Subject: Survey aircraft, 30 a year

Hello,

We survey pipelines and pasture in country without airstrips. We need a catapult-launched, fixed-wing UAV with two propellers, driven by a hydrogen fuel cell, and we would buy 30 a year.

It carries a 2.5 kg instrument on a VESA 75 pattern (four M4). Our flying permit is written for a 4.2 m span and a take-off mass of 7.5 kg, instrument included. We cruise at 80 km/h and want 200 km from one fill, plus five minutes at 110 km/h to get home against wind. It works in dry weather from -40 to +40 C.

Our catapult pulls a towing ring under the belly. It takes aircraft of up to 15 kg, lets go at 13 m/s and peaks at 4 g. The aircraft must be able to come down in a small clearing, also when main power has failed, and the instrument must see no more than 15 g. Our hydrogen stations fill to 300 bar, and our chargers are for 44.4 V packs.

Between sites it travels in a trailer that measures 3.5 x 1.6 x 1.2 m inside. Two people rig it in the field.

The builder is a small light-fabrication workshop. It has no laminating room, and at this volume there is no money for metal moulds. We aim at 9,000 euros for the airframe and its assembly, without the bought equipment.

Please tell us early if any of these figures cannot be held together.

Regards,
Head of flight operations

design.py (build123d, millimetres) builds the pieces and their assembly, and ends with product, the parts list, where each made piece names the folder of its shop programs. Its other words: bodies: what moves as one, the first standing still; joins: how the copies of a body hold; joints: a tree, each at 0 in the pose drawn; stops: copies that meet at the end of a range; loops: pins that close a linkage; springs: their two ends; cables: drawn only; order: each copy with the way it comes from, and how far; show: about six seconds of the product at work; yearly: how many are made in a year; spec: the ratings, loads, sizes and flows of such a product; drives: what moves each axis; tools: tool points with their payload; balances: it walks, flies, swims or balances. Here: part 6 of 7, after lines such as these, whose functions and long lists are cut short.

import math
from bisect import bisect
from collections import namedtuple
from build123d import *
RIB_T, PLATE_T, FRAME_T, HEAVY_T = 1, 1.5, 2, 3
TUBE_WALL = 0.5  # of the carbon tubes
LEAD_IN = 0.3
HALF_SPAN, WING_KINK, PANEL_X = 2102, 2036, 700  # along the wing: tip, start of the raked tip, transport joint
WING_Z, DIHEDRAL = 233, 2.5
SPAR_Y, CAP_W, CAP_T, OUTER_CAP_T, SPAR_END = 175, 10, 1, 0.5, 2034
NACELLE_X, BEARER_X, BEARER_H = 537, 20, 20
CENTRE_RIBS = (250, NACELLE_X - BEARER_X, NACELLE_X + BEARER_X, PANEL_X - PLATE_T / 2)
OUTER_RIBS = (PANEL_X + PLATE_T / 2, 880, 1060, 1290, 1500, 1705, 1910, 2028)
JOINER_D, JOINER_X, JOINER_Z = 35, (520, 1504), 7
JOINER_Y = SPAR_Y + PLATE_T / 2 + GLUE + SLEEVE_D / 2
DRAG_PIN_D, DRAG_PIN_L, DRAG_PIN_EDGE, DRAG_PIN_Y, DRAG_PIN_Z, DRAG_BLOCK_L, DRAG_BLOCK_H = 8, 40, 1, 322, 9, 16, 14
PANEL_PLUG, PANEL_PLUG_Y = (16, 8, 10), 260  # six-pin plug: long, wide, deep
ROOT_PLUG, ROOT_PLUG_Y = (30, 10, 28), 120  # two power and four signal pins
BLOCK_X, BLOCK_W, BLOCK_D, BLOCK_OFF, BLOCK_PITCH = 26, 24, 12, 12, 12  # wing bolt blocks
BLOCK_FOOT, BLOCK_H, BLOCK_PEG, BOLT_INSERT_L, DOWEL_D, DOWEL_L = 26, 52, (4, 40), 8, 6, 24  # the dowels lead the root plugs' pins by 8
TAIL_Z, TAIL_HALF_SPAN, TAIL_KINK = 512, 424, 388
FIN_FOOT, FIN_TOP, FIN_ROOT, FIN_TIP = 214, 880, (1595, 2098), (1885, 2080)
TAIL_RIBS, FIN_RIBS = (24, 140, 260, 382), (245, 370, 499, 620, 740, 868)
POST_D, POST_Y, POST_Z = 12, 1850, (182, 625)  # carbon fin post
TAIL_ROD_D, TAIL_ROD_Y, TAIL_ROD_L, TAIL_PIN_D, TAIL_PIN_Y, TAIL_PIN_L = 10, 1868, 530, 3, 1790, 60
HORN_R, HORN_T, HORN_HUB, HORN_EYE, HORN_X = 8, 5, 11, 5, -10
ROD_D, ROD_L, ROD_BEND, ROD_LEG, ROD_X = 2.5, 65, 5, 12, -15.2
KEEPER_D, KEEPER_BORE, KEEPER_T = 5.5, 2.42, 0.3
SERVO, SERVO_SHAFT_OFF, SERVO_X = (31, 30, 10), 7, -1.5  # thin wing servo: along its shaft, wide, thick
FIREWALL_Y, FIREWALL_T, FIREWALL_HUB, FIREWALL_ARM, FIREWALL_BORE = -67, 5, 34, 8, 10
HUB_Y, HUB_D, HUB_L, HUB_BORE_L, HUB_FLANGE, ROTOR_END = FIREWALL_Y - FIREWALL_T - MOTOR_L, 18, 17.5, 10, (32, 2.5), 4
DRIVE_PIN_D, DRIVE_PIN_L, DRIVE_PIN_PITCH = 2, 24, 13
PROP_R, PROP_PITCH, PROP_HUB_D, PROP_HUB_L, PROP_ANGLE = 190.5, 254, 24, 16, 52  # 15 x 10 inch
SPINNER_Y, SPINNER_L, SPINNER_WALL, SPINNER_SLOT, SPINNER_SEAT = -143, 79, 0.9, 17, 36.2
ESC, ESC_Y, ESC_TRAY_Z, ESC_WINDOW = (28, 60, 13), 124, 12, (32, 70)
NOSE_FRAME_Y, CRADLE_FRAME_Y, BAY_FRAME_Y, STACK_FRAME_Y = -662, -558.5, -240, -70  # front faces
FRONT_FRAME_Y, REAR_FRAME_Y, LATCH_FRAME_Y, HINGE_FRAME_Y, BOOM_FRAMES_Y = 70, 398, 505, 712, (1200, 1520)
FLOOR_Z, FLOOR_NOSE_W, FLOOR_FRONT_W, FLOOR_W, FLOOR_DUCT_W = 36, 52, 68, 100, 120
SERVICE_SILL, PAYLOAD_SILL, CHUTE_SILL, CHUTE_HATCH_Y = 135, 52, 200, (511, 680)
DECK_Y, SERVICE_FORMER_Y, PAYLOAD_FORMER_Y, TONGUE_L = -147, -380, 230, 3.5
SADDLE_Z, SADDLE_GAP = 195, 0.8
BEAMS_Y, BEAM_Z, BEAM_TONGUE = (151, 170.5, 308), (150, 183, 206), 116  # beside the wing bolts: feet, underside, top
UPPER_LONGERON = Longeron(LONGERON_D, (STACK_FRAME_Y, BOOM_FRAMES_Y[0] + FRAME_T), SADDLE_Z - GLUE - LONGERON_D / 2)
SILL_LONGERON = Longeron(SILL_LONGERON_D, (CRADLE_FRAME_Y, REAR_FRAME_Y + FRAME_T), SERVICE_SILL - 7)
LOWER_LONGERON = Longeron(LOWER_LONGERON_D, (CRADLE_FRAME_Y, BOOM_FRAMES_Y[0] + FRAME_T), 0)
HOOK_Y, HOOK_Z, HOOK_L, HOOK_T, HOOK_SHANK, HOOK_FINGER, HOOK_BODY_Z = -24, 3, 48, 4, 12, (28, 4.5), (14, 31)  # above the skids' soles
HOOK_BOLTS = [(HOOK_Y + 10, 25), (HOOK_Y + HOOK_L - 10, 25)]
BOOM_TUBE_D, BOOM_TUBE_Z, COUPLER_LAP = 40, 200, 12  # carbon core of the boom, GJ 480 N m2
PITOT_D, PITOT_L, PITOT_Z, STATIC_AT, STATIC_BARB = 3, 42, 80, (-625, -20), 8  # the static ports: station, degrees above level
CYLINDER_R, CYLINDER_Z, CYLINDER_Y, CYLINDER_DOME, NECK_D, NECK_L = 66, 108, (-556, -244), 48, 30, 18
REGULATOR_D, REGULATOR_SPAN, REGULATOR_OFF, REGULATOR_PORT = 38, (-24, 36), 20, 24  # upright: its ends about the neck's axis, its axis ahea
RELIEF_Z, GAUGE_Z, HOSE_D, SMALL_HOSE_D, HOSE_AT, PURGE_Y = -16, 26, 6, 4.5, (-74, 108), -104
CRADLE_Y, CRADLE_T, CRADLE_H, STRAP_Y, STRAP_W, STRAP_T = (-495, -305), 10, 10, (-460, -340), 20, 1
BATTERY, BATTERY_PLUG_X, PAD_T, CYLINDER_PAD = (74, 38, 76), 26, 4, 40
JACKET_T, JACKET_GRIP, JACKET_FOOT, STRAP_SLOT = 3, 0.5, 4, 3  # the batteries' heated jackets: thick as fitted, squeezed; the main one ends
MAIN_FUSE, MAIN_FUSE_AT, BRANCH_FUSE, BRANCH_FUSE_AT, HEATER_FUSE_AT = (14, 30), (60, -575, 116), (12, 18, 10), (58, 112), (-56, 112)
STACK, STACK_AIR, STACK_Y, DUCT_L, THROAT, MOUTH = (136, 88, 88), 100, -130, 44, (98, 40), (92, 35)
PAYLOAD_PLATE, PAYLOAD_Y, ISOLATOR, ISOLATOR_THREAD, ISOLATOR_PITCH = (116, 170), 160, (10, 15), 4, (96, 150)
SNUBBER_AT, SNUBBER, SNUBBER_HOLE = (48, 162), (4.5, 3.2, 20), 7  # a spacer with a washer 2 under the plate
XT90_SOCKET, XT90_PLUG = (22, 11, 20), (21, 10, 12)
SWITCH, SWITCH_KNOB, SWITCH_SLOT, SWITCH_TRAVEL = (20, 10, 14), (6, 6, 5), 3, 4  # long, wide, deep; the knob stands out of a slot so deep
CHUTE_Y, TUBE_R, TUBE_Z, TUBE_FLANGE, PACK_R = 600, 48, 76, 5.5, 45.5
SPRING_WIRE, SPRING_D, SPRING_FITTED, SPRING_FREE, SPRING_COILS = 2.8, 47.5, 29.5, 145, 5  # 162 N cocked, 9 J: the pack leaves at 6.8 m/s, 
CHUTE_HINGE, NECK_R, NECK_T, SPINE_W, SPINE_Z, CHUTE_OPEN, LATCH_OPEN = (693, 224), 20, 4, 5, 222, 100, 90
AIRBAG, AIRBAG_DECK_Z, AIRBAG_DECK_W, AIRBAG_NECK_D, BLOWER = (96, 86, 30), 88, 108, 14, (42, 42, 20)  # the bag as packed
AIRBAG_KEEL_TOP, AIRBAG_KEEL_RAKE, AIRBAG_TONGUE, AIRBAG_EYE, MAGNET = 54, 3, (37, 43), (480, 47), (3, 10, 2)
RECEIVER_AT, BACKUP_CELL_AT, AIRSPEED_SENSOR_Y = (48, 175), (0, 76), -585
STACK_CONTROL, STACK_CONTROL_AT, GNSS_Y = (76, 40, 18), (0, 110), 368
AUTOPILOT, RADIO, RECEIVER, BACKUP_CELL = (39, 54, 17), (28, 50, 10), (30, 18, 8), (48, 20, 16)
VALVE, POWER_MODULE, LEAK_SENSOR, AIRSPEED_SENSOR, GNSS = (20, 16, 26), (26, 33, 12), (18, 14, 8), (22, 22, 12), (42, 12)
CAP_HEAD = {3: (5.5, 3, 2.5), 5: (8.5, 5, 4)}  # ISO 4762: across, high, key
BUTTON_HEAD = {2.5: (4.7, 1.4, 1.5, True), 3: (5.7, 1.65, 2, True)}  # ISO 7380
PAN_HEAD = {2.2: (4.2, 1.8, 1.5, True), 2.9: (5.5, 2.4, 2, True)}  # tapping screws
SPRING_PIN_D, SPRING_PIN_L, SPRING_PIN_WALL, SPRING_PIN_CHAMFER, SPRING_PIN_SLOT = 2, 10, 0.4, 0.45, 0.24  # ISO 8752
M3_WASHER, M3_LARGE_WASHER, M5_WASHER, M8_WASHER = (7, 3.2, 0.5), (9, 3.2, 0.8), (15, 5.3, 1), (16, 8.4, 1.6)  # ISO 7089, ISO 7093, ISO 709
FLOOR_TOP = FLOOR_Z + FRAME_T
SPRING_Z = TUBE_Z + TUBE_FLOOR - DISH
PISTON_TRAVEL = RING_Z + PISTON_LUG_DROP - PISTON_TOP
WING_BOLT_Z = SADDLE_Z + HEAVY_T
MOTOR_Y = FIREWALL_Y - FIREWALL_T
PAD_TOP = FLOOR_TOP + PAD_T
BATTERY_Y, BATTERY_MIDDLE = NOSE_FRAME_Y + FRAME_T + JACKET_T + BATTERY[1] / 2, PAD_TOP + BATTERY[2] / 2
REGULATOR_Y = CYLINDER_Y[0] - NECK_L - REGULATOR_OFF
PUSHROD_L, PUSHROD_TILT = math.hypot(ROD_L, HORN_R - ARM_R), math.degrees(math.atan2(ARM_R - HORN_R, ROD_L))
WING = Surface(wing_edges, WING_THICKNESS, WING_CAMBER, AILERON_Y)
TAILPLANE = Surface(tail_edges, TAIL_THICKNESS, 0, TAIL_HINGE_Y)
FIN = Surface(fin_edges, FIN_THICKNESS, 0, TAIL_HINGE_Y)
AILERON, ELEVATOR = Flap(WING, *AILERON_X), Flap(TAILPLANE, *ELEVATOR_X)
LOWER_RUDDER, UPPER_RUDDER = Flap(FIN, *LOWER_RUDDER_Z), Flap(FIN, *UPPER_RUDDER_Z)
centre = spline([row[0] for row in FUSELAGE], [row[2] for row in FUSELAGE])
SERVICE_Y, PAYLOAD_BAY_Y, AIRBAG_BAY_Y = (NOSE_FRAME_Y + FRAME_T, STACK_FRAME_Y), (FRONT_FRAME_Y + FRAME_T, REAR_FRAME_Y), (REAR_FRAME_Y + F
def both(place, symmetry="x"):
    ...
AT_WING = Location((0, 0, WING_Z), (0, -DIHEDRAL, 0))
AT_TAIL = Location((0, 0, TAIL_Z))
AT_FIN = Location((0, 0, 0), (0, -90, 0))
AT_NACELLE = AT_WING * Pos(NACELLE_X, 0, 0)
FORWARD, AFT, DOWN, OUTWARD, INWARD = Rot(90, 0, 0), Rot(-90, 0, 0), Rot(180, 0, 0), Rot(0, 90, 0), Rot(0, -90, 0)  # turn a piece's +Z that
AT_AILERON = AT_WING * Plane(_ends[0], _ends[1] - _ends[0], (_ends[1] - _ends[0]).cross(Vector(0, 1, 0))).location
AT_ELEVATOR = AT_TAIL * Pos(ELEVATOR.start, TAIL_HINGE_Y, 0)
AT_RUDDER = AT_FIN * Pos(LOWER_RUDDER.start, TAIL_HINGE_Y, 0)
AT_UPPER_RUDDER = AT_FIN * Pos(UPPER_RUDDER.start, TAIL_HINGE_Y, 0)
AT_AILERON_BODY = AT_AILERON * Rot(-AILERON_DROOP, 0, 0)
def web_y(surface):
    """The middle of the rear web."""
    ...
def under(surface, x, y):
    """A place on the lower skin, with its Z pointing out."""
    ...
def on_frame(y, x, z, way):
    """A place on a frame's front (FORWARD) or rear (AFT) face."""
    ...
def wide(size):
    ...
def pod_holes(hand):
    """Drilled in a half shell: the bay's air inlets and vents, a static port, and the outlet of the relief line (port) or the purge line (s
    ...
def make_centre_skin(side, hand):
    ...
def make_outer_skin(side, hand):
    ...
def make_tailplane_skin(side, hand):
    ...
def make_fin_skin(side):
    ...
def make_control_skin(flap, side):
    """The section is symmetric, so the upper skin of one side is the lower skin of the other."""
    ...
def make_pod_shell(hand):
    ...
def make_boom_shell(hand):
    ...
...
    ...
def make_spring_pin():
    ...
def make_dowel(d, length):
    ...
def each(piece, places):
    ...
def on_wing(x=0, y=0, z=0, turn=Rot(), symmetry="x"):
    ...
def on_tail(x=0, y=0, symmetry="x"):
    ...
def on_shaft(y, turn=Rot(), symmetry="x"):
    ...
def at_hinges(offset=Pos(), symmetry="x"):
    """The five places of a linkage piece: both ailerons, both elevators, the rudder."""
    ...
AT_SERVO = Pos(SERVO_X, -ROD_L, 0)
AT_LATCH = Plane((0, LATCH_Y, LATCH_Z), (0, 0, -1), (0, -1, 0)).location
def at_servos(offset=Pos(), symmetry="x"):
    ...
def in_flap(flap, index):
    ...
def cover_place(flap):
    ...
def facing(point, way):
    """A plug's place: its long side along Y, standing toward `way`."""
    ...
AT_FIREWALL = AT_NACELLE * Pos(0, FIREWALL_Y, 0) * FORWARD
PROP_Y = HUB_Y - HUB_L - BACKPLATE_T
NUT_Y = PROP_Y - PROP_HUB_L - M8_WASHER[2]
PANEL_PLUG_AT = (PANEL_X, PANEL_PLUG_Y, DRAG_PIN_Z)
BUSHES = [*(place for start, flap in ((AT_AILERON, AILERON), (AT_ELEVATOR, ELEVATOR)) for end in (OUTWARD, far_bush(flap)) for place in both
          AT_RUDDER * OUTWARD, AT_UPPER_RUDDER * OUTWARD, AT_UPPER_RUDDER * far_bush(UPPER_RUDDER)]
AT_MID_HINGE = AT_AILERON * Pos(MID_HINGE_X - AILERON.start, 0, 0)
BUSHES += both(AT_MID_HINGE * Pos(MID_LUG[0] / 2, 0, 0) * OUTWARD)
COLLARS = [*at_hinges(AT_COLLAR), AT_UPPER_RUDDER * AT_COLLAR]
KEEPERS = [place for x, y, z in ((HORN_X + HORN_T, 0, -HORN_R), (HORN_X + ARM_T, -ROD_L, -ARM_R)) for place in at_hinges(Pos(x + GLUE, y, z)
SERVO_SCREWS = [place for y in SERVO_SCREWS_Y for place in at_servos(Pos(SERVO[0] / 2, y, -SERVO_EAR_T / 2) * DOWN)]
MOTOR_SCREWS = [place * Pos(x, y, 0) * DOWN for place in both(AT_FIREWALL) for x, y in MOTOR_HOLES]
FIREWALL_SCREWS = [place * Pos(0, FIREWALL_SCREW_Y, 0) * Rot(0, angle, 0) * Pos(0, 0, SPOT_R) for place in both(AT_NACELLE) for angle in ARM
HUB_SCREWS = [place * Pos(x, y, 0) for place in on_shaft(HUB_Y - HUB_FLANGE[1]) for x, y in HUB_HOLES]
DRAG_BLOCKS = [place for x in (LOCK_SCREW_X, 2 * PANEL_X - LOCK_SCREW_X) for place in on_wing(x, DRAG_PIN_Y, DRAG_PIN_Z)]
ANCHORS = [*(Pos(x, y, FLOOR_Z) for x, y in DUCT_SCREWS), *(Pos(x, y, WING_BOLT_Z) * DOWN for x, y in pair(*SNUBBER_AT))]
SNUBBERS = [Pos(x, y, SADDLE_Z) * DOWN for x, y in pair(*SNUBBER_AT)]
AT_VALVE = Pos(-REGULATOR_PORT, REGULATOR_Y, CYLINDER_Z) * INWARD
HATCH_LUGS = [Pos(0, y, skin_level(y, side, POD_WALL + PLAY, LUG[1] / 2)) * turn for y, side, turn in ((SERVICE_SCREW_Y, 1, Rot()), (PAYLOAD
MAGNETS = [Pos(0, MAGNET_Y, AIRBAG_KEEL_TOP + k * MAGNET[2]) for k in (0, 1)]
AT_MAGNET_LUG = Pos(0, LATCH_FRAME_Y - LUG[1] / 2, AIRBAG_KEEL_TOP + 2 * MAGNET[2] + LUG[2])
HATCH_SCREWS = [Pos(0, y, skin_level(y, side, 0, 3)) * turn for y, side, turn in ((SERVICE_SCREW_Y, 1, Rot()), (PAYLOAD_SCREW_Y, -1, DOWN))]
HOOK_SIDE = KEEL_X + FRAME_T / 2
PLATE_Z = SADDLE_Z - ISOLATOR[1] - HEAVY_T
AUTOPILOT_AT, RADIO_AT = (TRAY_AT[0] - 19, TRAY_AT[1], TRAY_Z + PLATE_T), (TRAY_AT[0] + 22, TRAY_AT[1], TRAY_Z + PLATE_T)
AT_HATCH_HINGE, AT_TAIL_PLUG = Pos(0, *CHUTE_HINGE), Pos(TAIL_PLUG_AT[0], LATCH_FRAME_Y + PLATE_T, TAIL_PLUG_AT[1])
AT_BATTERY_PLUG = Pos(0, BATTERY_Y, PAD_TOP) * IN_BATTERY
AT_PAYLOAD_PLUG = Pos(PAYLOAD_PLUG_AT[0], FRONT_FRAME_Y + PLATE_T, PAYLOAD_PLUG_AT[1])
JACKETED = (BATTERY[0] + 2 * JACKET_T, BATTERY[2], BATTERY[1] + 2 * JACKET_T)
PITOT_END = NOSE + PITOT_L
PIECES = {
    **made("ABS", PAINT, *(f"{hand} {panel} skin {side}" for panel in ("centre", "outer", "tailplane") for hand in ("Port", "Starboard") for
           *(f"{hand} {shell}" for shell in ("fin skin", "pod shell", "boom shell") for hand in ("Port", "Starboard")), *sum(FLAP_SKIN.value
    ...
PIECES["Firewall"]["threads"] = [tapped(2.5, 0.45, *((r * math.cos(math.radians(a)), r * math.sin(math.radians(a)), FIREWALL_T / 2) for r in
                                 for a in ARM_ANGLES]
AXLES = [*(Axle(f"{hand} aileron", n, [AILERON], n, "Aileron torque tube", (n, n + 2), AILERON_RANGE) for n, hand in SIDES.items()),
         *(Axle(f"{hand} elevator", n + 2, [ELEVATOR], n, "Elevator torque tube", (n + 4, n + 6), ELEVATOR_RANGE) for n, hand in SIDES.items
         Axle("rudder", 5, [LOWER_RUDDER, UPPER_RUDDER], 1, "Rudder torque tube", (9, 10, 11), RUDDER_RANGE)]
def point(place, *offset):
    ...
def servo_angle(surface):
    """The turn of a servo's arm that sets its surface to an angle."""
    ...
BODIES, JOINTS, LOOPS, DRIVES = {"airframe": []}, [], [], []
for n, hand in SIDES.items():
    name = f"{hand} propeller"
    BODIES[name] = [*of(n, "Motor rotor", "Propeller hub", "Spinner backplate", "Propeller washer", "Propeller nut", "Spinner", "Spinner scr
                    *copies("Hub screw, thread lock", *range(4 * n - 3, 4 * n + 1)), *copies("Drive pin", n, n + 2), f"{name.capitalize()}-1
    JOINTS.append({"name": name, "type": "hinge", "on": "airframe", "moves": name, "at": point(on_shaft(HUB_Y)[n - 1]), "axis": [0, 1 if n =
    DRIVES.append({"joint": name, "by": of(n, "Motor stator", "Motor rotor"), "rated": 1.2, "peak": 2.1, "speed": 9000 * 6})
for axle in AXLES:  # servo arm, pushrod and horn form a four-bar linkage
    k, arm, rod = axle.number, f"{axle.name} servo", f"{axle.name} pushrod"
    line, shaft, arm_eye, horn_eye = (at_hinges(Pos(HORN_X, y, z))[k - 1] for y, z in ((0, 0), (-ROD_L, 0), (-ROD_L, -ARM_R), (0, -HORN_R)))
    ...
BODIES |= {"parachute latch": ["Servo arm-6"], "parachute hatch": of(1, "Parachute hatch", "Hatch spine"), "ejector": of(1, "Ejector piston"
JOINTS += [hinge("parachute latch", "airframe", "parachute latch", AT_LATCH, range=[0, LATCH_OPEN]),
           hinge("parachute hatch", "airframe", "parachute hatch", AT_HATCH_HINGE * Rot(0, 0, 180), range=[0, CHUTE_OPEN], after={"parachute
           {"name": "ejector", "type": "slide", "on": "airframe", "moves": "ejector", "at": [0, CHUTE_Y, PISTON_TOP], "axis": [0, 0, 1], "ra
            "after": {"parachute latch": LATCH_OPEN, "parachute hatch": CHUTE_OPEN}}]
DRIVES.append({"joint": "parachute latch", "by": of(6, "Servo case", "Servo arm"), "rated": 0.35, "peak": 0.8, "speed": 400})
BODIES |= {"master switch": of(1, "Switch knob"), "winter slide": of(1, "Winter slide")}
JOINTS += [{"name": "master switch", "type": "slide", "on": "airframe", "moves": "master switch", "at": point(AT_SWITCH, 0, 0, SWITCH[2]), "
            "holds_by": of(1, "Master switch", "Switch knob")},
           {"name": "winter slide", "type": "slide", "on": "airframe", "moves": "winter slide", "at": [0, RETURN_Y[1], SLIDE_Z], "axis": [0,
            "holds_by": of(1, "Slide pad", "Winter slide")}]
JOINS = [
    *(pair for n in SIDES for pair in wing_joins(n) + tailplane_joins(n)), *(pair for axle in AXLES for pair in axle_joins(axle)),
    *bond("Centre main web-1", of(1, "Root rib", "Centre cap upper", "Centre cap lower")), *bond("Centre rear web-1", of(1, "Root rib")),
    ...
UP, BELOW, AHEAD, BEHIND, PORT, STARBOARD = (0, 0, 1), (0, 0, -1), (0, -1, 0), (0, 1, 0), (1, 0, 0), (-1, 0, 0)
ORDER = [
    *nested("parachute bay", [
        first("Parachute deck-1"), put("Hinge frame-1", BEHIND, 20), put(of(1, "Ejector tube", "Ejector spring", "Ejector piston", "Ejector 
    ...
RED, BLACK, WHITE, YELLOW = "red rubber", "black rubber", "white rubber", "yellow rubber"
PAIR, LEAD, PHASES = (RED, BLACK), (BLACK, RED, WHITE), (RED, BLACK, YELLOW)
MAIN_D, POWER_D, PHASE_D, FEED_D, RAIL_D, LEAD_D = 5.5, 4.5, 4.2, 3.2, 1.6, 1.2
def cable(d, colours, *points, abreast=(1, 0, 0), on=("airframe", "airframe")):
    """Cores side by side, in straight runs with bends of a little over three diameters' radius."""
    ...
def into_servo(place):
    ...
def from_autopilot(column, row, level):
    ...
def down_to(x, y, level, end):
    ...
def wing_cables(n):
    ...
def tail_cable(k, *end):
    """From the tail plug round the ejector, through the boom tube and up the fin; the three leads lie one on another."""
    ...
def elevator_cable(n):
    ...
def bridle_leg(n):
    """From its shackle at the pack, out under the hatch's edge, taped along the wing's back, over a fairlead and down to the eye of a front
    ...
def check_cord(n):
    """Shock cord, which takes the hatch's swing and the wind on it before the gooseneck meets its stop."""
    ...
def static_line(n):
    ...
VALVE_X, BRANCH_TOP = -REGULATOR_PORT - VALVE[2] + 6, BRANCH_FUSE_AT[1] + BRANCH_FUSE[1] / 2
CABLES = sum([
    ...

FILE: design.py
    cable(LEAD_D, LEAD, *from_autopilot(12, 3, 166), (65, 0, 162), (65, 270, 172), (0, GNSS_Y - 50, 178), (0, GNSS_Y - 34, 178), (0, GNSS_Y - 34, WING_BOLT_Z + 5), (0, GNSS_Y - GNSS[0] / 2, WING_BOLT_Z + 5)),
    *(cable(1.5, [BLACK], (RADIO_AT[0] + x, RADIO_AT[1] + RADIO[1] / 2, RADIO_AT[2] + 5), (RADIO_AT[0] + x, -55, RADIO_AT[2] + 5), end) for x, end in ((8, (95, -55, 85)), (0, (92, 30, 160)))),  # aerials
    wing_cables(1), wing_cables(2), elevator_cable(1), elevator_cable(2), tail_cable(-1, (-4, 1873, 250), *into_servo(AT_RUDDER)),
    cable(HOSE_D, ["blue plastic"], (VALVE_X, REGULATOR_Y + VALVE[1] / 2, CYLINDER_Z), (VALVE_X, -574, CYLINDER_Z), (-62, -545, CYLINDER_Z), (HOSE_AT[0], -505, HOSE_AT[1]),
          (HOSE_AT[0], -222, HOSE_AT[1]), (-59, -192, HOSE_AT[1]), (-59, STACK_Y - STACK[1] / 2, HOSE_AT[1])),
    cable(HOSE_D, ["blue plastic"], (REGULATOR_PORT, REGULATOR_Y, CYLINDER_Z + RELIEF_Z), point(pod_holes(1)[-1][0]), abreast=UP),  # relief line
    cable(SMALL_HOSE_D, ["blue plastic"], (-STACK[0] / 2, PURGE_Y, centre(PURGE_Y)), point(pod_holes(-1)[-1][0]), abreast=UP),  # purge line
    cable(SMALL_HOSE_D, ["clear"], (0, PITOT_END, PITOT_Z), (0, PITOT_END + 15, PITOT_Z), *((-NOSE_GROMMET[0], y, NOSE_GROMMET[1]) for y in (-685, -640)), (-NOSE_GROMMET[0], -608, 86),
          *down_to(-5, AIRSPEED_SENSOR_Y, 70, FLOOR_TOP + AIRSPEED_SENSOR[2])),
    static_line(1), static_line(2),
    bridle_leg(1), bridle_leg(2), check_cord(1), check_cord(2),
    cable(LEAD_D, ["black plastic"], (HEAVY_T / 2, *AIRBAG_EYE), (10, *AIRBAG_EYE), (10, AIRBAG_EYE[0] - 6, AIRBAG_DECK_Z - AIRBAG[2]), abreast=BEHIND),  # ties the hatch to the airbag
], [])

SURFACES = [f"{axle.name} servo" for axle in AXLES]


def flying(turns, *angles):
    return {"move": {"port propeller": 360 * turns, "starboard propeller": 360 * turns, **dict(zip(SURFACES, map(servo_angle, angles)))}, "seconds": 1.1, "steady": True}

product = {
    "name": "Twin-motor hydrogen-electric fixed-wing UAV",
    "yearly": 30,
    "balances": True,  # it flies; on the ground it lies in a cradle, or on its belly and one wing tip
    "pieces": PIECES,
    "bodies": BODIES,
    "joins": JOINS,
    "joints": JOINTS,
    "loops": LOOPS,
    "drives": DRIVES,
    "stops": [{"joint": "parachute hatch", "at": 0, "between": ["Hatch spine-1", "Parachute deck-1"]},
              {"joint": "parachute hatch", "at": CHUTE_OPEN, "between": ["Hatch spine-1", "Hinge base-1"]},
              {"joint": "ejector", "at": 0, "between": ["Ejector piston-1", "Ejector tube-1"]},
              {"joint": "ejector", "at": PISTON_TRAVEL, "between": ["Ejector piston-1", "Ejector ring-1"]},
              *({"joint": "master switch", "at": at, "between": ["Switch knob-1", "Master switch-1"]} for at in (0, SWITCH_TRAVEL)),
              {"joint": "winter slide", "at": 0, "between": ["Winter slide-1", "Return duct-1"]},
              {"joint": "winter slide", "at": SLIDE_TRAVEL, "between": ["Winter slide-1", "Outlet duct-1"]}],
    "springs": [{"copy": "Ejector spring-1", "from": ["airframe", [0, CHUTE_Y, SPRING_Z]], "to": ["ejector", [0, CHUTE_Y, SPRING_Z + SPRING_FITTED]]}],
    "tools": [{"on": "Payload plate-1", "at": [0, PAYLOAD_Y, PLATE_Z], "payload_kg": 2.5}],
    "cables": CABLES,
    "order": ORDER,
    "show": [flying(3, 20, -12, 0, 0, 25), flying(6, -12, 20, 0, 0, -25), flying(9, 0, 0, 20, 20, 0), flying(12, 0, 0, -20, -20, 0), flying(14, 0, 0, 0, 0, 0),
             {"move": {"parachute latch": LATCH_OPEN}, "seconds": 0.3}, {"move": {"parachute hatch": CHUTE_OPEN}, "seconds": 0.4}, {"move": {"ejector": PISTON_TRAVEL}, "seconds": 0.4}],
    # In frost the jackets keep the cells warm and the winter slide the stack, which is started indoors
    "spec": {"grams": 7500, "size": [4200, 3110, 880], "volts": 44.4, "celsius": [-40, 40], "mates": [["Payload plate-1", "VESA 75"]]},
}

if __name__ == "__main__":
    assembly = Compound(children=[
        on_wing()[0] * make_centre_skin(1, 1),  # Port centre skin upper-1
        on_wing()[0] * make_outer_skin(1, 1),  # Port outer skin upper-1
        on_tail()[0] * make_tailplane_skin(1, 1),  # Port tailplane skin upper-1
        on_wing()[0] * make_centre_skin(-1, 1),  # Port centre skin lower-1
        on_wing()[0] * make_outer_skin(-1, 1),  # Port outer skin lower-1
        on_tail()[0] * make_tailplane_skin(-1, 1),  # Port tailplane skin lower-1
        AT_FIN * make_fin_skin(-1),  # Port fin skin-1
        Pos() * make_pod_shell(1),  # Port pod shell-1
        Pos() * make_boom_shell(1),  # Port boom shell-1
        on_shaft(PROP_Y)[0] * make_propeller(1),  # Port propeller-1
        on_wing()[1] * make_centre_skin(1, -1),  # Starboard centre skin upper-1
        on_wing()[1] * make_outer_skin(1, -1),  # Starboard outer skin upper-1
        on_tail()[1] * make_tailplane_skin(1, -1),  # Starboard tailplane skin upper-1
        on_wing()[1] * make_centre_skin(-1, -1),  # Starboard centre skin lower-1
        on_wing()[1] * make_outer_skin(-1, -1),  # Starboard outer skin lower-1
        on_tail()[1] * make_tailplane_skin(-1, -1),  # Starboard tailplane skin lower-1
        AT_FIN * make_fin_skin(1),  # Starboard fin skin-1
        Pos() * make_pod_shell(-1),  # Starboard pod shell-1
        Pos() * make_boom_shell(-1),  # Starboard boom shell-1
        on_shaft(PROP_Y)[1] * make_propeller(-1),  # Starboard propeller-1
        Pos(0, 0, WING_Z) * make_wing_rib(0),  # Root rib-1
        *each(make_wing_rib(CENTRE_RIBS[0]), on_wing(CENTRE_RIBS[0])),  # Wing rib 1
        *each(make_wing_rib(CENTRE_RIBS[1]), on_wing(CENTRE_RIBS[1])),  # Wing rib 2
        *each(make_wing_rib(CENTRE_RIBS[2]), on_wing(CENTRE_RIBS[2])),  # Wing rib 3
        *each(make_wing_rib(CENTRE_RIBS[3]), on_wing(CENTRE_RIBS[3])),  # Wing rib 4
        *each(make_wing_rib(OUTER_RIBS[0]), on_wing(OUTER_RIBS[0])),  # Wing rib 5
        *each(make_wing_rib(OUTER_RIBS[1]), on_wing(OUTER_RIBS[1])),  # Wing rib 6
        *each(make_wing_rib(OUTER_RIBS[2]), on_wing(OUTER_RIBS[2])),  # Wing rib 7
        *each(make_wing_rib(OUTER_RIBS[3]), on_wing(OUTER_RIBS[3])),  # Wing rib 8
        *each(make_wing_rib(OUTER_RIBS[4]), on_wing(OUTER_RIBS[4])),  # Wing rib 9
        *each(make_wing_rib(OUTER_RIBS[5]), on_wing(OUTER_RIBS[5])),  # Wing rib 10
        *each(make_wing_rib(OUTER_RIBS[6]), on_wing(OUTER_RIBS[6])),  # Wing rib 11
        *each(make_wing_rib(OUTER_RIBS[7]), on_wing(OUTER_RIBS[7])),  # Wing rib 12
        *each(make_tip_rib(WING, HALF_SPAN), on_wing(HALF_SPAN - FRAME_T / 2)),  # Wing tip rib
        Pos(0, SPAR_Y, WING_Z) * make_centre_web(SPAR_Y),  # Centre main web-1
        Pos(0, web_y(WING), WING_Z) * make_centre_web(web_y(WING)),  # Centre rear web-1
        Pos(0, SPAR_Y, WING_Z) * make_centre_cap(1),  # Centre cap upper-1
        *each(make_outer_cap(1), on_wing(y=SPAR_Y, symmetry="y")),  # Outer cap upper
        Pos(0, SPAR_Y, WING_Z) * make_centre_cap(-1),  # Centre cap lower-1
        *each(make_outer_cap(-1), on_wing(y=SPAR_Y, symmetry="y")),  # Outer cap lower
        *each(make_outer_web(), on_wing(y=SPAR_Y, symmetry="y")),  # Outer main web
        *each(make_hinge_web(WING), on_wing(y=web_y(WING), symmetry="y")),  # Outer rear web
        *each(make_tube(JOINER_D, JOINER_D - 2 * TUBE_WALL, JOINER_X[1] - JOINER_X[0], LEAD_IN), on_wing(JOINER_X[0], JOINER_Y, JOINER_Z, OUTWARD)),  # Wing joiner
        *each(make_joiner_sleeve(), on_wing(0, JOINER_Y, JOINER_Z, symmetry="y")),  # Joiner sleeve
        *each(make_joiner_packing(), on_wing(0, (SPAR_Y + RIB_T / 2 + JOINER_Y - JOINER_D / 2) / 2, JOINER_Z, symmetry="z")),  # Joiner packing
        *each(make_fairlead(), both(Pos(FAIRLEAD_X, 0, FAIRLEAD_TOP))),  # Bridle fairlead
        on_wing()[0] * make_lining("centre nose lining", 1),  # Port centre nose lining-1
        on_wing()[0] * make_lining("centre box lining", 1),  # Port centre box lining-1
        on_wing()[0] * make_lining("centre aft lining", 1),  # Port centre aft lining-1
        on_wing()[0] * make_lining("outer nose lining", 1),  # Port outer nose lining-1
        on_wing()[0] * make_lining("outer box lining", 1),  # Port outer box lining-1
        on_wing()[0] * make_lining("outer aft lining", 1),  # Port outer aft lining-1
        on_wing()[0] * make_lining("centre lower nose lining", 1),  # Port centre lower nose lining-1
        on_wing()[0] * make_lining("centre lower box lining", 1),  # Port centre lower box lining-1
        on_wing()[0] * make_lining("centre lower aft lining", 1),  # Port centre lower aft lining-1
        on_wing()[0] * make_lining("outer lower nose lining", 1),  # Port outer lower nose lining-1
        on_wing()[0] * make_lining("outer lower box lining", 1),  # Port outer lower box lining-1
        on_wing()[0] * make_lining("outer lower aft lining", 1),  # Port outer lower aft lining-1
        on_tail()[0] * make_lining("tailplane lining", 1),  # Port tailplane lining-1
        on_tail()[0] * make_lining("tailplane lower lining", 1),  # Port tailplane lower lining-1
        on_wing()[0] * make_tape(WING_TAPES["root"], 1),  # Port root tape-1
        on_wing()[0] * make_tape(WING_TAPES["centre"], 1),  # Port centre tape-1
        on_wing()[0] * make_tape(WING_TAPES["outer"], 1),  # Port outer tape-1
        on_wing()[1] * make_lining("centre nose lining", -1),  # Starboard centre nose lining-1
        on_wing()[1] * make_lining("centre box lining", -1),  # Starboard centre box lining-1
        on_wing()[1] * make_lining("centre aft lining", -1),  # Starboard centre aft lining-1
        on_wing()[1] * make_lining("outer nose lining", -1),  # Starboard outer nose lining-1
        on_wing()[1] * make_lining("outer box lining", -1),  # Starboard outer box lining-1
        on_wing()[1] * make_lining("outer aft lining", -1),  # Starboard outer aft lining-1
        on_wing()[1] * make_lining("centre lower nose lining", -1),  # Starboard centre lower nose lining-1
        on_wing()[1] * make_lining("centre lower box lining", -1),  # Starboard centre lower box lining-1
        on_wing()[1] * make_lining("centre lower aft lining", -1),  # Starboard centre lower aft lining-1
        on_wing()[1] * make_lining("outer lower nose lining", -1),  # Starboard outer lower nose lining-1
        on_wing()[1] * make_lining("outer lower box lining", -1),  # Starboard outer lower box lining-1
        on_wing()[1] * make_lining("outer lower aft lining", -1),  # Starboard outer lower aft lining-1
        on_tail()[1] * make_lining("tailplane lining", -1),  # Starboard tailplane lining-1
        on_tail()[1] * make_lining("tailplane lower lining", -1),  # Starboard tailplane lower lining-1
        on_wing()[1] * make_tape(WING_TAPES["root"], -1),  # Starboard root tape-1
        on_wing()[1] * make_tape(WING_TAPES["centre"], -1),  # Starboard centre tape-1
        on_wing()[1] * make_tape(WING_TAPES["outer"], -1),  # Starboard outer tape-1
        AT_FIN * make_lining("Port fin lining"),  # Port fin lining-1
        AT_FIN * make_lining("Starboard fin lining"),  # Starboard fin lining-1
        *each(make_control_lining(AILERON, 1), both(AT_AILERON_BODY, "z")),  # Aileron lining A
        *each(make_control_lining(AILERON, -1), both(AT_AILERON_BODY, "z")),  # Aileron lining B
        *each(make_control_lining(ELEVATOR, 1), both(AT_ELEVATOR, "z")),  # Elevator lining A
        *each(make_control_lining(ELEVATOR, -1), both(AT_ELEVATOR, "z")),  # Elevator lining B
        AT_RUDDER * make_control_lining(LOWER_RUDDER, 1),  # Lower rudder lining A-1
        AT_RUDDER * make_control_lining(LOWER_RUDDER, -1),  # Lower rudder lining B-1
        AT_UPPER_RUDDER * make_control_lining(UPPER_RUDDER, 1),  # Upper rudder lining A-1
        AT_UPPER_RUDDER * make_control_lining(UPPER_RUDDER, -1),  # Upper rudder lining B-1
        Pos() * make_fuselage_lining("cylinder bay bilge", 1),  # Port cylinder bay bilge lining-1
        Pos() * make_fuselage_lining("cylinder bay side", 1),  # Port cylinder bay side lining-1
        Pos() * make_fuselage_lining("stack bay bilge", 1),  # Port stack bay bilge lining-1
        Pos() * make_fuselage_lining("stack bay side", 1),  # Port stack bay side lining-1
        Pos() * make_fuselage_lining("hook bay bilge", 1),  # Port hook bay bilge lining-1
        Pos() * make_fuselage_lining("hook bay side", 1),  # Port hook bay side lining-1
        Pos() * make_fuselage_lining("hook bay shoulder", 1),  # Port hook bay shoulder lining-1
        Pos() * make_fuselage_lining("payload bay side", 1),  # Port payload bay side lining-1
        Pos() * make_fuselage_lining("payload bay shoulder", 1),  # Port payload bay shoulder lining-1
        Pos() * make_fuselage_lining("airbag bay bilge", 1),  # Port airbag bay bilge lining-1
        Pos() * make_fuselage_lining("airbag bay side", 1),  # Port airbag bay side lining-1
        Pos() * make_fuselage_lining("parachute bay bilge", 1),  # Port parachute bay bilge lining-1
        Pos() * make_fuselage_lining("parachute bay side", 1),  # Port parachute bay side lining-1
        Pos() * make_fuselage_lining("cone bilge", 1),  # Port cone bilge lining-1
        Pos() * make_fuselage_lining("cone side", 1),  # Port cone side lining-1
        Pos() * make_fuselage_lining("front boom", 1),  # Port front boom lining-1
        Pos() * make_fuselage_lining("middle boom", 1),  # Port middle boom lining-1
        Pos() * make_fuselage_lining("rear boom", 1),  # Port rear boom lining-1
        Pos() * make_fuselage_lining("airbag hatch", 1),  # Port airbag hatch lining-1
        Pos() * make_fuselage_lining("cylinder bay bilge", -1),  # Starboard cylinder bay bilge lining-1
        Pos() * make_fuselage_lining("cylinder bay side", -1),  # Starboard cylinder bay side lining-1
        Pos() * make_fuselage_lining("stack bay bilge", -1),  # Starboard stack bay bilge lining-1
        Pos() * make_fuselage_lining("stack bay side", -1),  # Starboard stack bay side lining-1
        Pos() * make_fuselage_lining("hook bay bilge", -1),  # Starboard hook bay bilge lining-1
        Pos() * make_fuselage_lining("hook bay side", -1),  # Starboard hook bay side lining-1
        Pos() * make_fuselage_lining("hook bay shoulder", -1),  # Starboard hook bay shoulder lining-1
        Pos() * make_fuselage_lining("payload bay side", -1),  # Starboard payload bay side lining-1
        Pos() * make_fuselage_lining("payload bay shoulder", -1),  # Starboard payload bay shoulder lining-1
        Pos() * make_fuselage_lining("airbag bay bilge", -1),  # Starboard airbag bay bilge lining-1
        Pos() * make_fuselage_lining("airbag bay side", -1),  # Starboard airbag bay side lining-1
        Pos() * make_fuselage_lining("parachute bay bilge", -1),  # Starboard parachute bay bilge lining-1
        Pos() * make_fuselage_lining("parachute bay side", -1),  # Starboard parachute bay side lining-1
        Pos() * make_fuselage_lining("cone bilge", -1),  # Starboard cone bilge lining-1
        Pos() * make_fuselage_lining("cone side", -1),  # Starboard cone side lining-1
        Pos() * make_fuselage_lining("front boom", -1),  # Starboard front boom lining-1
        Pos() * make_fuselage_lining("middle boom", -1),  # Starboard middle boom lining-1
        Pos() * make_fuselage_lining("rear boom", -1),  # Starboard rear boom lining-1
        Pos() * make_fuselage_lining("airbag hatch", -1),  # Starboard airbag hatch lining-1
        Pos() * make_hatch_lining("Service hatch lining 1"),  # Service hatch lining 1-1
        Pos() * make_hatch_lining("Service hatch lining 2"),  # Service hatch lining 2-1
        Pos() * make_hatch_lining("Payload hatch lining 1"),  # Payload hatch lining 1-1
        Pos() * make_hatch_lining("Payload hatch lining 2"),  # Payload hatch lining 2-1
        *each(make_tape(TAIL_TAPES["Tailplane tape"]), on_tail(symmetry="z")),  # Tailplane tape
        AT_FIN * make_tape(TAIL_TAPES["Fin tape"]),  # Fin tape-1
        *each(make_tape(FLAP_TAPES[AILERON]["Aileron tape 1"]), both(AT_AILERON_BODY, "z")),  # Aileron tape 1
        *each(make_tape(FLAP_TAPES[AILERON]["Aileron tape 2"]), both(AT_AILERON_BODY, "z")),  # Aileron tape 2
        *each(make_tape(FLAP_TAPES[ELEVATOR]["Elevator tape"]), both(AT_ELEVATOR, "z")),  # Elevator tape
        AT_RUDDER * make_tape(FLAP_TAPES[LOWER_RUDDER]["Lower rudder tape"]),  # Lower rudder tape-1
        AT_UPPER_RUDDER * make_tape(FLAP_TAPES[UPPER_RUDDER]["Upper rudder tape"]),  # Upper rudder tape-1
        Pos() * make_tape(POD_TAPES["Pod tape 1"]),  # Pod tape 1-1
        Pos() * make_tape(POD_TAPES["Pod tape 2"]),  # Pod tape 2-1
        Pos() * make_tape(POD_TAPES["Pod tape 3"]),  # Pod tape 3-1
        Pos() * make_tape(POD_TAPES["Pod tape 4"]),  # Pod tape 4-1
        Pos() * make_tape(POD_TAPES["Pod tape 5"]),  # Pod tape 5-1
        Pos() * make_tape(BOOM_TAPES["Boom tape 1"]),  # Boom tape 1-1
        Pos() * make_tape(BOOM_TAPES["Boom tape 2"]),  # Boom tape 2-1
        Pos() * make_tape(BOOM_TAPES["Boom tape 3"]),  # Boom tape 3-1
        Pos() * make_tape(BOOM_TAPES["Boom tape 4"]),  # Boom tape 4-1
        *each(make_drag_block(), DRAG_BLOCKS),  # Drag block
        *each(make_drag_pin(), on_wing(PANEL_X - DRAG_PIN_L / 2, DRAG_PIN_Y, DRAG_PIN_Z, OUTWARD)),  # Drag pin
        *each(make_screw(3, 12, *CAP_HEAD[3]), [place * Pos(0, 0, -DRAG_BLOCK_H / 2) * DOWN for place in DRAG_BLOCKS]),  # Panel lock screw, nylon patch
        *each(make_connector(PANEL_PLUG, PANEL_PINS, False, PLATE_T), [*both(AT_WING * facing(PANEL_PLUG_AT, STARBOARD)), AT_TAIL_PLUG * FORWARD, AT_PAYLOAD_PLUG * FORWARD]),  # Panel socket
        *each(make_connector(PANEL_PLUG, PANEL_PINS, True, PLATE_T), [*both(AT_WING * facing(PANEL_PLUG_AT, PORT)), AT_TAIL_PLUG * AFT]),  # Panel plug
        *each(make_connector(ROOT_PLUG, ROOT_PINS, True), both(facing((ROOT_PLUG_X, ROOT_PLUG_Y, WING_BOLT_Z), UP))),  # Root plug
        *each(make_connector(ROOT_PLUG, ROOT_PINS, False), both(facing((ROOT_PLUG_X, ROOT_PLUG_Y, WING_BOLT_Z), BELOW))),  # Root socket
        *each(make_wing_block(), [place for y in BLOCKS_Y for place in both(Pos(BLOCK_X, y, WING_BOLT_Z))]),  # Wing block
        *each(make_insert(5, BOLT_INSERT_L), [Pos(x, y, WING_BOLT_Z) * DOWN for x, y in WING_BOLTS]),  # Wing insert
        *each(make_tube(*M5_WASHER), [Pos(x, y, SADDLE_Z) * DOWN for x, y in WING_BOLTS]),  # Wing washer
        *each(make_screw(5, 12, *CAP_HEAD[5]), [Pos(x, y, SADDLE_Z - M5_WASHER[2]) * DOWN for x, y in WING_BOLTS]),  # Wing bolt, nylon patch
        *each(make_dowel(DOWEL_D, DOWEL_L), [Pos(x, y, WING_BOLT_Z + BOLT_INSERT_L + 2 - DOWEL_L) for x, y in WING_DOWELS]),  # Wing dowel
        *each(make_controller_tray(), on_wing(NACELLE_X, ESC_Y, ESC_TRAY_Z)),  # Controller tray
        *each(make_speed_controller(), on_wing(NACELLE_X, ESC_Y, ESC_TRAY_Z, Rot(0, 180, 0))),  # Speed controller
        *each(make_controller_cover(), both(AT_WING * under(WING, NACELLE_X, ESC_Y))),  # Controller cover
        *each(make_nacelle(), both(AT_NACELLE)),  # Nacelle
        *each(make_firewall(), both(AT_FIREWALL)),  # Firewall
        *each(make_screw(2.5, 6, *BUTTON_HEAD[2.5]), FIREWALL_SCREWS),  # Firewall screw, thread lock
        *each(make_motor_stator(), both(AT_FIREWALL * Pos(0, 0, FIREWALL_T))),  # Motor stator
        *each(make_screw(3, 10, *BUTTON_HEAD[3]), MOTOR_SCREWS),  # Motor screw, thread lock
        *each(make_motor_rotor(), on_shaft(MOTOR_Y, symmetry="y")),  # Motor rotor
        *each(make_propeller_hub(), on_shaft(HUB_Y)),  # Propeller hub
        *each(make_screw(3, 6, *BUTTON_HEAD[3]), HUB_SCREWS),  # Hub screw, thread lock
        *each(make_dowel(DRIVE_PIN_D, DRIVE_PIN_L), [place for y in wide(DRIVE_PIN_PITCH) for place in on_shaft(HUB_Y, Pos(0, y, 0))]),  # Drive pin
        *each(make_backplate(), on_shaft(HUB_Y - HUB_L)),  # Spinner backplate
        *each(make_tube(*M8_WASHER), on_shaft(PROP_Y - PROP_HUB_L)),  # Propeller washer
        *each(make_lock_nut(8, 13, 6.8, 9.2), on_shaft(NUT_Y)),  # Propeller nut
        *each(make_spinner(), on_shaft(SPINNER_Y)),  # Spinner
        *each(make_screw(3, 10, *CAP_HEAD[3]), on_shaft(SPINNER_Y - SPINNER_SEAT)),  # Spinner screw, thread lock
        *each(make_tailplane_rib(TAIL_RIBS[0]), on_tail(TAIL_RIBS[0])),  # Tailplane rib 1
        *each(make_tailplane_rib(TAIL_RIBS[1]), on_tail(TAIL_RIBS[1])),  # Tailplane rib 2
        *each(make_tailplane_rib(TAIL_RIBS[2]), on_tail(TAIL_RIBS[2])),  # Tailplane rib 3
        *each(make_tailplane_rib(TAIL_RIBS[3]), on_tail(TAIL_RIBS[3])),  # Tailplane rib 4
        *each(make_tip_rib(TAILPLANE, TAIL_HALF_SPAN), on_tail(TAIL_HALF_SPAN - FRAME_T / 2)),  # Tailplane tip rib
        *each(make_hinge_web(TAILPLANE), on_tail(y=web_y(TAILPLANE), symmetry="y")),  # Tailplane web
        Pos(-TAIL_ROD_L / 2, TAIL_ROD_Y, TAIL_Z) * OUTWARD * make_tube(TAIL_ROD_D, TAIL_ROD_D - 2, TAIL_ROD_L, 2 * LEAD_IN),  # Tailplane rod-1
        Pos(-TAIL_PIN_L / 2, TAIL_PIN_Y, TAIL_Z) * OUTWARD * make_tube(TAIL_PIN_D, 0, TAIL_PIN_L, 2 * LEAD_IN),  # Incidence pin-1
        AT_FIN * Pos(FIN_RIBS[0], 0, 0) * make_fin_rib(FIN_RIBS[0]),  # Fin rib 1-1
        AT_FIN * Pos(FIN_RIBS[1], 0, 0) * make_fin_rib(FIN_RIBS[1]),  # Fin rib 2-1
        AT_FIN * Pos(FIN_RIBS[2], 0, 0) * make_fin_rib(FIN_RIBS[2]),  # Fin rib 3-1
        AT_FIN * Pos(FIN_RIBS[3], 0, 0) * make_fin_rib(FIN_RIBS[3]),  # Fin rib 4-1
        AT_FIN * Pos(FIN_RIBS[4], 0, 0) * make_fin_rib(FIN_RIBS[4]),  # Fin rib 5-1
        AT_FIN * Pos(FIN_RIBS[5], 0, 0) * make_fin_rib(FIN_RIBS[5]),  # Fin rib 6-1
        AT_FIN * Pos(FIN_TOP - FRAME_T / 2, 0, 0) * make_tip_rib(FIN, FIN_TOP),  # Fin tip rib-1
        AT_FIN * Pos(0, web_y(FIN), 0) * make_hinge_web(FIN),  # Fin web-1
        AT_FIN * Pos(TAIL_Z, 0, 0) * make_tail_block(),  # Tail block-1
        Pos(0, POST_Y, POST_Z[0]) * make_tube(POST_D, POST_D - 2, POST_Z[1] - POST_Z[0]),  # Fin post-1
        *each(make_control_skin(AILERON, 1), both(AT_AILERON_BODY, "z")),  # Aileron skin A
        *each(make_control_skin(AILERON, -1), both(AT_AILERON_BODY, "z")),  # Aileron skin B
        *each(make_control_rib(AILERON, 0), both(AT_AILERON_BODY * in_flap(AILERON, 0))),  # Aileron rib 1
        *each(make_control_rib(AILERON, 1), both(AT_AILERON_BODY * in_flap(AILERON, 1))),  # Aileron rib 2
        *each(make_control_rib(AILERON, 2), both(AT_AILERON_BODY * in_flap(AILERON, 2))),  # Aileron rib 3
        *each(make_control_rib(AILERON, 3), both(AT_AILERON_BODY * in_flap(AILERON, 3))),  # Aileron rib 4
        *each(make_control_rib(AILERON, 4), both(AT_AILERON_BODY * in_flap(AILERON, 4))),  # Aileron rib 5
        *each(make_control_rib(AILERON, 5), both(AT_AILERON_BODY * in_flap(AILERON, 5))),  # Aileron rib 6
        *each(make_hinge_lug(), both(AT_MID_HINGE)),  # Hinge lug
        *each(make_hinge_riblet(AILERON, 0), on_wing(riblet_places(AILERON)[0])),  # Aileron riblet 1
        *each(make_hinge_riblet(AILERON, 1), on_wing(riblet_places(AILERON)[1])),  # Aileron riblet 2
        *each(make_torque_tube(AILERON, AILERON), both(AT_AILERON, "y")),  # Aileron torque tube
        *each(make_control_skin(ELEVATOR, 1), both(AT_ELEVATOR, "z")),  # Elevator skin A
        *each(make_control_skin(ELEVATOR, -1), both(AT_ELEVATOR, "z")),  # Elevator skin B
        *each(make_control_rib(ELEVATOR, 0), both(AT_ELEVATOR * in_flap(ELEVATOR, 0))),  # Elevator rib 1
        *each(make_control_rib(ELEVATOR, 1), both(AT_ELEVATOR * in_flap(ELEVATOR, 1))),  # Elevator rib 2
        *each(make_control_rib(ELEVATOR, 2), both(AT_ELEVATOR * in_flap(ELEVATOR, 2))),  # Elevator rib 3
        *each(make_hinge_riblet(ELEVATOR, 0), on_tail(riblet_places(ELEVATOR)[0])),  # Elevator riblet 1
        *each(make_hinge_riblet(ELEVATOR, 1), on_tail(riblet_places(ELEVATOR)[1])),  # Elevator riblet 2
        *each(make_torque_tube(ELEVATOR, ELEVATOR), both(AT_ELEVATOR, "y")),  # Elevator torque tube
        AT_RUDDER * make_control_skin(LOWER_RUDDER, 1),  # Lower rudder skin A-1
        AT_RUDDER * make_control_skin(LOWER_RUDDER, -1),  # Lower rudder skin B-1
        AT_RUDDER * in_flap(LOWER_RUDDER, 0) * make_control_rib(LOWER_RUDDER, 0),  # Lower rudder rib 1-1
        AT_RUDDER * in_flap(LOWER_RUDDER, 1) * make_control_rib(LOWER_RUDDER, 1),  # Lower rudder rib 2-1
        AT_FIN * Pos(riblet_places(LOWER_RUDDER)[0], 0, 0) * make_hinge_riblet(LOWER_RUDDER, 0),  # Lower rudder riblet 1-1
        AT_FIN * Pos(riblet_places(LOWER_RUDDER)[1], 0, 0) * make_hinge_riblet(LOWER_RUDDER, 1),  # Lower rudder riblet 2-1
        AT_UPPER_RUDDER * make_control_skin(UPPER_RUDDER, 1),  # Upper rudder skin A-1
        AT_UPPER_RUDDER * make_control_skin(UPPER_RUDDER, -1),  # Upper rudder skin B-1
        AT_UPPER_RUDDER * in_flap(UPPER_RUDDER, 0) * make_control_rib(UPPER_RUDDER, 0),  # Upper rudder rib 1-1
        AT_UPPER_RUDDER * in_flap(UPPER_RUDDER, 1) * make_control_rib(UPPER_RUDDER, 1),  # Upper rudder rib 2-1
        AT_UPPER_RUDDER * in_flap(UPPER_RUDDER, 2) * make_control_rib(UPPER_RUDDER, 2),  # Upper rudder rib 3-1

        AT_FIN * Pos(riblet_places(UPPER_RUDDER)[0], 0, 0) * make_hinge_riblet(UPPER_RUDDER, 0),  # Upper rudder riblet 1-1
        AT_FIN * Pos(riblet_places(UPPER_RUDDER)[1], 0, 0) * make_hinge_riblet(UPPER_RUDDER, 1),  # Upper rudder riblet 2-1
        AT_RUDDER * make_torque_tube(LOWER_RUDDER, UPPER_RUDDER),  # Rudder torque tube-1
        *each(make_bush(), BUSHES),  # Hinge bush
        *each(make_drive_collar(), COLLARS),  # Drive collar
        *each(make_horn(), at_hinges(Pos(HORN_PIN_X, 0, 0))),  # Horn
        *each(make_spring_pin(), at_hinges(Pos(HORN_PIN_X, -SPRING_PIN_L / 2, 0) * FORWARD)),  # Horn pin
        *each(make_pushrod(), at_hinges(Pos(ROD_X, 0, -HORN_R) * Rot(PUSHROD_TILT, 0, 0), "z")),  # Pushrod
        *each(make_tube(KEEPER_D, KEEPER_BORE, KEEPER_T), KEEPERS),  # Rod keeper
        *each(make_servo_frame(), at_hinges(AT_SERVO * Pos(SERVO[0] / 2, 0, 0))),  # Servo frame
        AT_LATCH * Pos(SERVO[0] / 2, 0, 0) * make_latch_mount(),  # Latch mount-1
        *each(make_servo_case(), at_servos(symmetry="z")),  # Servo case
        *each(make_servo_arm(), at_servos(symmetry="y")),  # Servo arm
        *each(make_screw(2.2, 6.5, *PAN_HEAD[2.2]), SERVO_SCREWS),  # Servo screw
        *each(make_servo_cover(), [*both(AT_WING * cover_place(AILERON)), *both(AT_TAIL * cover_place(ELEVATOR)), AT_FIN * cover_place(LOWER_RUDDER)]),  # Servo cover
        Pos(0, NOSE_FRAME_Y, 0) * make_nose_frame(),  # Nose frame-1
        Pos(0, CRADLE_FRAME_Y, 0) * make_cradle_frame(),  # Cradle frame-1
        Pos(0, BAY_FRAME_Y, 0) * make_bay_frame(),  # Bay frame-1
        Pos(0, STACK_FRAME_Y, 0) * make_stack_frame(),  # Stack frame-1
        Pos(0, FRONT_FRAME_Y, 0) * make_front_wing_frame(),  # Front wing frame-1
        Pos(0, REAR_FRAME_Y, 0) * make_rear_wing_frame(),  # Rear wing frame-1
        Pos(0, LATCH_FRAME_Y, 0) * make_latch_frame(),  # Latch frame-1
        Pos(0, HINGE_FRAME_Y, 0) * make_hinge_frame(),  # Hinge frame-1
        Pos(0, BOOM_FRAMES_Y[0], 0) * make_boom_frame(BOOM_FRAMES_Y[0]),  # Boom frame 1-1
        Pos(0, BOOM_FRAMES_Y[1], 0) * make_boom_frame(BOOM_FRAMES_Y[1]),  # Boom frame 2-1
        Pos() * make_nose_cap(),  # Nose cap-1
        Pos() * make_tail_cap(),  # Tail cap-1
        Pos() * make_boom_coupler(),  # Boom coupler-1
        Pos() * make_fin_socket(),  # Fin socket-1
        Pos() * make_skid("Belly skid"),  # Belly skid-1
        Pos() * make_skid("Middle skid"),  # Middle skid-1
        Pos() * make_skid("Rear skid"),  # Rear skid-1
        Pos() * make_crush_block(),  # Crush block-1
        Pos() * make_service_hatch(),  # Service hatch-1
        Pos() * make_payload_hatch(),  # Payload hatch-1
        Pos() * make_parachute_hatch(),  # Parachute hatch-1
        Pos() * make_airbag_hatch(),  # Airbag hatch-1
        Pos() * make_airbag_keel(),  # Airbag keel-1
        *each(make_magnet(), MAGNETS),  # Hatch magnet
        Pos(0, 0, AIRBAG_DECK_Z) * make_airbag_deck(),  # Airbag deck-1
        Pos(0, AIRBAG_Y, AIRBAG_DECK_Z) * make_airbag(),  # Airbag-1
        Pos(0, AIRBAG_Y, AIRBAG_DECK_Z + PLATE_T) * make_blower(),  # Airbag blower-1
        Pos(0, HINGE_FRAME_Y, BOOM_TUBE_Z) * AFT * make_tube(BOOM_TUBE_D, BOOM_TUBE_D - 2 * TUBE_WALL, BOOM_TUBE_END - HINGE_FRAME_Y),  # Boom tube-1
        Pos(0, 0, FLOOR_Z) * make_floor(),  # Floor-1
        *each(make_keel(), both(Pos(KEEL_X, 0, 0))),  # Keel
        facing((-HOOK_T / 2, HOOK_Y, HOOK_Z), PORT) * make_launch_hook(),  # Launch hook-1
        *each(make_tube(*M3_WASHER), [Pos(way * HOOK_SIDE, y, z) * turn for way, turn in ((1, OUTWARD), (-1, INWARD)) for y, z in HOOK_BOLTS]),  # Hook washer
        *each(make_screw(3, 16, *CAP_HEAD[3]), [Pos(HOOK_SIDE + M3_WASHER[2], y, z) * OUTWARD for y, z in HOOK_BOLTS]),  # Hook bolt
        *each(make_lock_nut(3, 5.5, 2.4, 4), [Pos(-HOOK_SIDE - M3_WASHER[2], y, z) * INWARD for y, z in HOOK_BOLTS]),  # Hook nut
        Pos(0, 0, SERVICE_SILL - PLATE_T) * make_service_sill(),  # Service sill-1
        Pos(0, 0, SERVICE_SILL) * make_hatch_frame(*SERVICE_Y, SERVICE_SILL, 1),  # Service hatch frame-1
        Pos(0, SERVICE_FORMER_Y, 0) * make_hatch_former(SERVICE_FORMER_Y, SERVICE_SILL, 1),  # Service hatch former-1
        *each(make_payload_rail(), both(Pos(0, 0, PAYLOAD_SILL + PLATE_T / 2), "z")),  # Payload rail
        Pos(0, 0, PAYLOAD_SILL) * make_hatch_frame(*PAYLOAD_BAY_Y[::-1], PAYLOAD_SILL, -1),  # Payload hatch frame-1
        Pos(0, PAYLOAD_FORMER_Y, 0) * make_hatch_former(PAYLOAD_FORMER_Y, PAYLOAD_SILL, -1),  # Payload hatch former-1
        *each(make_lug(), [*HATCH_LUGS, AT_MAGNET_LUG]),  # Hatch lug
        *each(make_lug(), ANCHORS),  # Anchor lug
        *each(make_insert(3, 4), ANCHORS),  # Anchor insert
        *each(make_insert(3, 4), HATCH_LUGS),  # Hatch insert
        *each(make_screw(3, 6, *BUTTON_HEAD[3]), HATCH_SCREWS),  # Hatch screw, nylon patch
        Pos(0, 0, SADDLE_Z) * make_wing_saddle(),  # Wing saddle-1
        Pos(0, BEAMS_Y[0], 0) * make_saddle_beam(BEAMS_Y[0]),  # Saddle beam 1-1
        Pos(0, BEAMS_Y[1], 0) * make_saddle_beam(BEAMS_Y[1]),  # Saddle beam 2-1
        Pos(0, BEAMS_Y[2], 0) * make_saddle_beam(BEAMS_Y[2]),  # Saddle beam 3-1
        *each(make_longeron(UPPER_LONGERON), both(Pos(0, 0, UPPER_LONGERON.level), "z")),  # Upper longeron
        *each(make_longeron(SILL_LONGERON), both(Pos(0, 0, SILL_LONGERON.level), "z")),  # Sill longeron
        Pos() * make_longeron(LOWER_LONGERON, 1),  # Port lower longeron-1
        Pos() * make_longeron(LOWER_LONGERON, -1),  # Starboard lower longeron-1
        *each(make_tube(*SNUBBER), SNUBBERS),  # Snubber spacer
        *each(make_tube(*M3_LARGE_WASHER), [place * Pos(0, 0, SNUBBER[2]) for place in SNUBBERS]),  # Snubber washer
        *each(make_screw(3, 30, *CAP_HEAD[3]), [place * Pos(0, 0, SNUBBER[2] + M3_LARGE_WASHER[2]) for place in SNUBBERS]),  # Snubber screw, nylon patch
        Pos(0, PAYLOAD_Y, PLATE_Z) * make_payload_plate(),  # Payload plate-1
        *each(make_isolator(), [Pos(x, y, PLATE_Z + HEAVY_T) for x, y in ISOLATORS]),  # Payload isolator
        *each(make_screw(3, 6, *BUTTON_HEAD[3]), [Pos(x, y, z) * turn for z, turn in ((WING_BOLT_Z, Rot()), (PLATE_Z, DOWN)) for x, y in ISOLATORS]),  # Isolator screw, thread lock
        *each(make_cylinder_cradle(), [Pos(0, y, FLOOR_TOP) for y in CRADLE_Y]),  # Cylinder cradle
        Pos(0, 0, CYLINDER_Z) * make_hydrogen_cylinder(),  # Hydrogen cylinder-1
        Pos(0, CYLINDER_Y[0] - NECK_L, CYLINDER_Z) * FORWARD * make_regulator(),  # Pressure regulator-1
        *each(make_strap(FLOOR_FRONT_W, None, CYLINDER_R), [Pos(0, y, FLOOR_Z) for y in STRAP_Y]),  # Cylinder strap
        AT_VALVE * make_valve(),  # Hydrogen valve-1
        on_frame(BAY_FRAME_Y, 0, CYLINDER_Z, FORWARD) * make_pad(CYLINDER_PAD, CYLINDER_PAD),  # Cylinder pad-1
        Pos(0, BATTERY_Y, FLOOR_TOP) * make_pad(FLOOR_NOSE_W, BATTERY[1]),  # Battery pad-1
        Pos(0, BATTERY_Y, PAD_TOP + JACKET_FOOT) * make_jacket(*BATTERY[:2], BATTERY[2] - JACKET_FOOT, 3),  # Battery jacket-1
        Pos(0, BATTERY_Y, PAD_TOP) * make_battery(),  # Battery-1
        AT_BATTERY_PLUG * AFT * make_connector(XT90_PLUG, BATTERY_PINS, True),  # Battery plug-1
        Pos(0, NOSE_FRAME_Y, BATTERY_MIDDLE) * AFT * make_strap(JACKETED[0], JACKETED, pad=0),  # Battery strap-1
        Pos(MAIN_FUSE_AT) * AFT * make_tube(MAIN_FUSE[0], 0, MAIN_FUSE[1], 1),  # Main fuse-1
        on_frame(BAY_FRAME_Y, *BRANCH_FUSE_AT, AFT) * make_case(BRANCH_FUSE),  # Branch fuse-1
        on_frame(BAY_FRAME_Y, *HEATER_FUSE_AT, AFT) * make_case(BRANCH_FUSE),  # Heater fuse-1
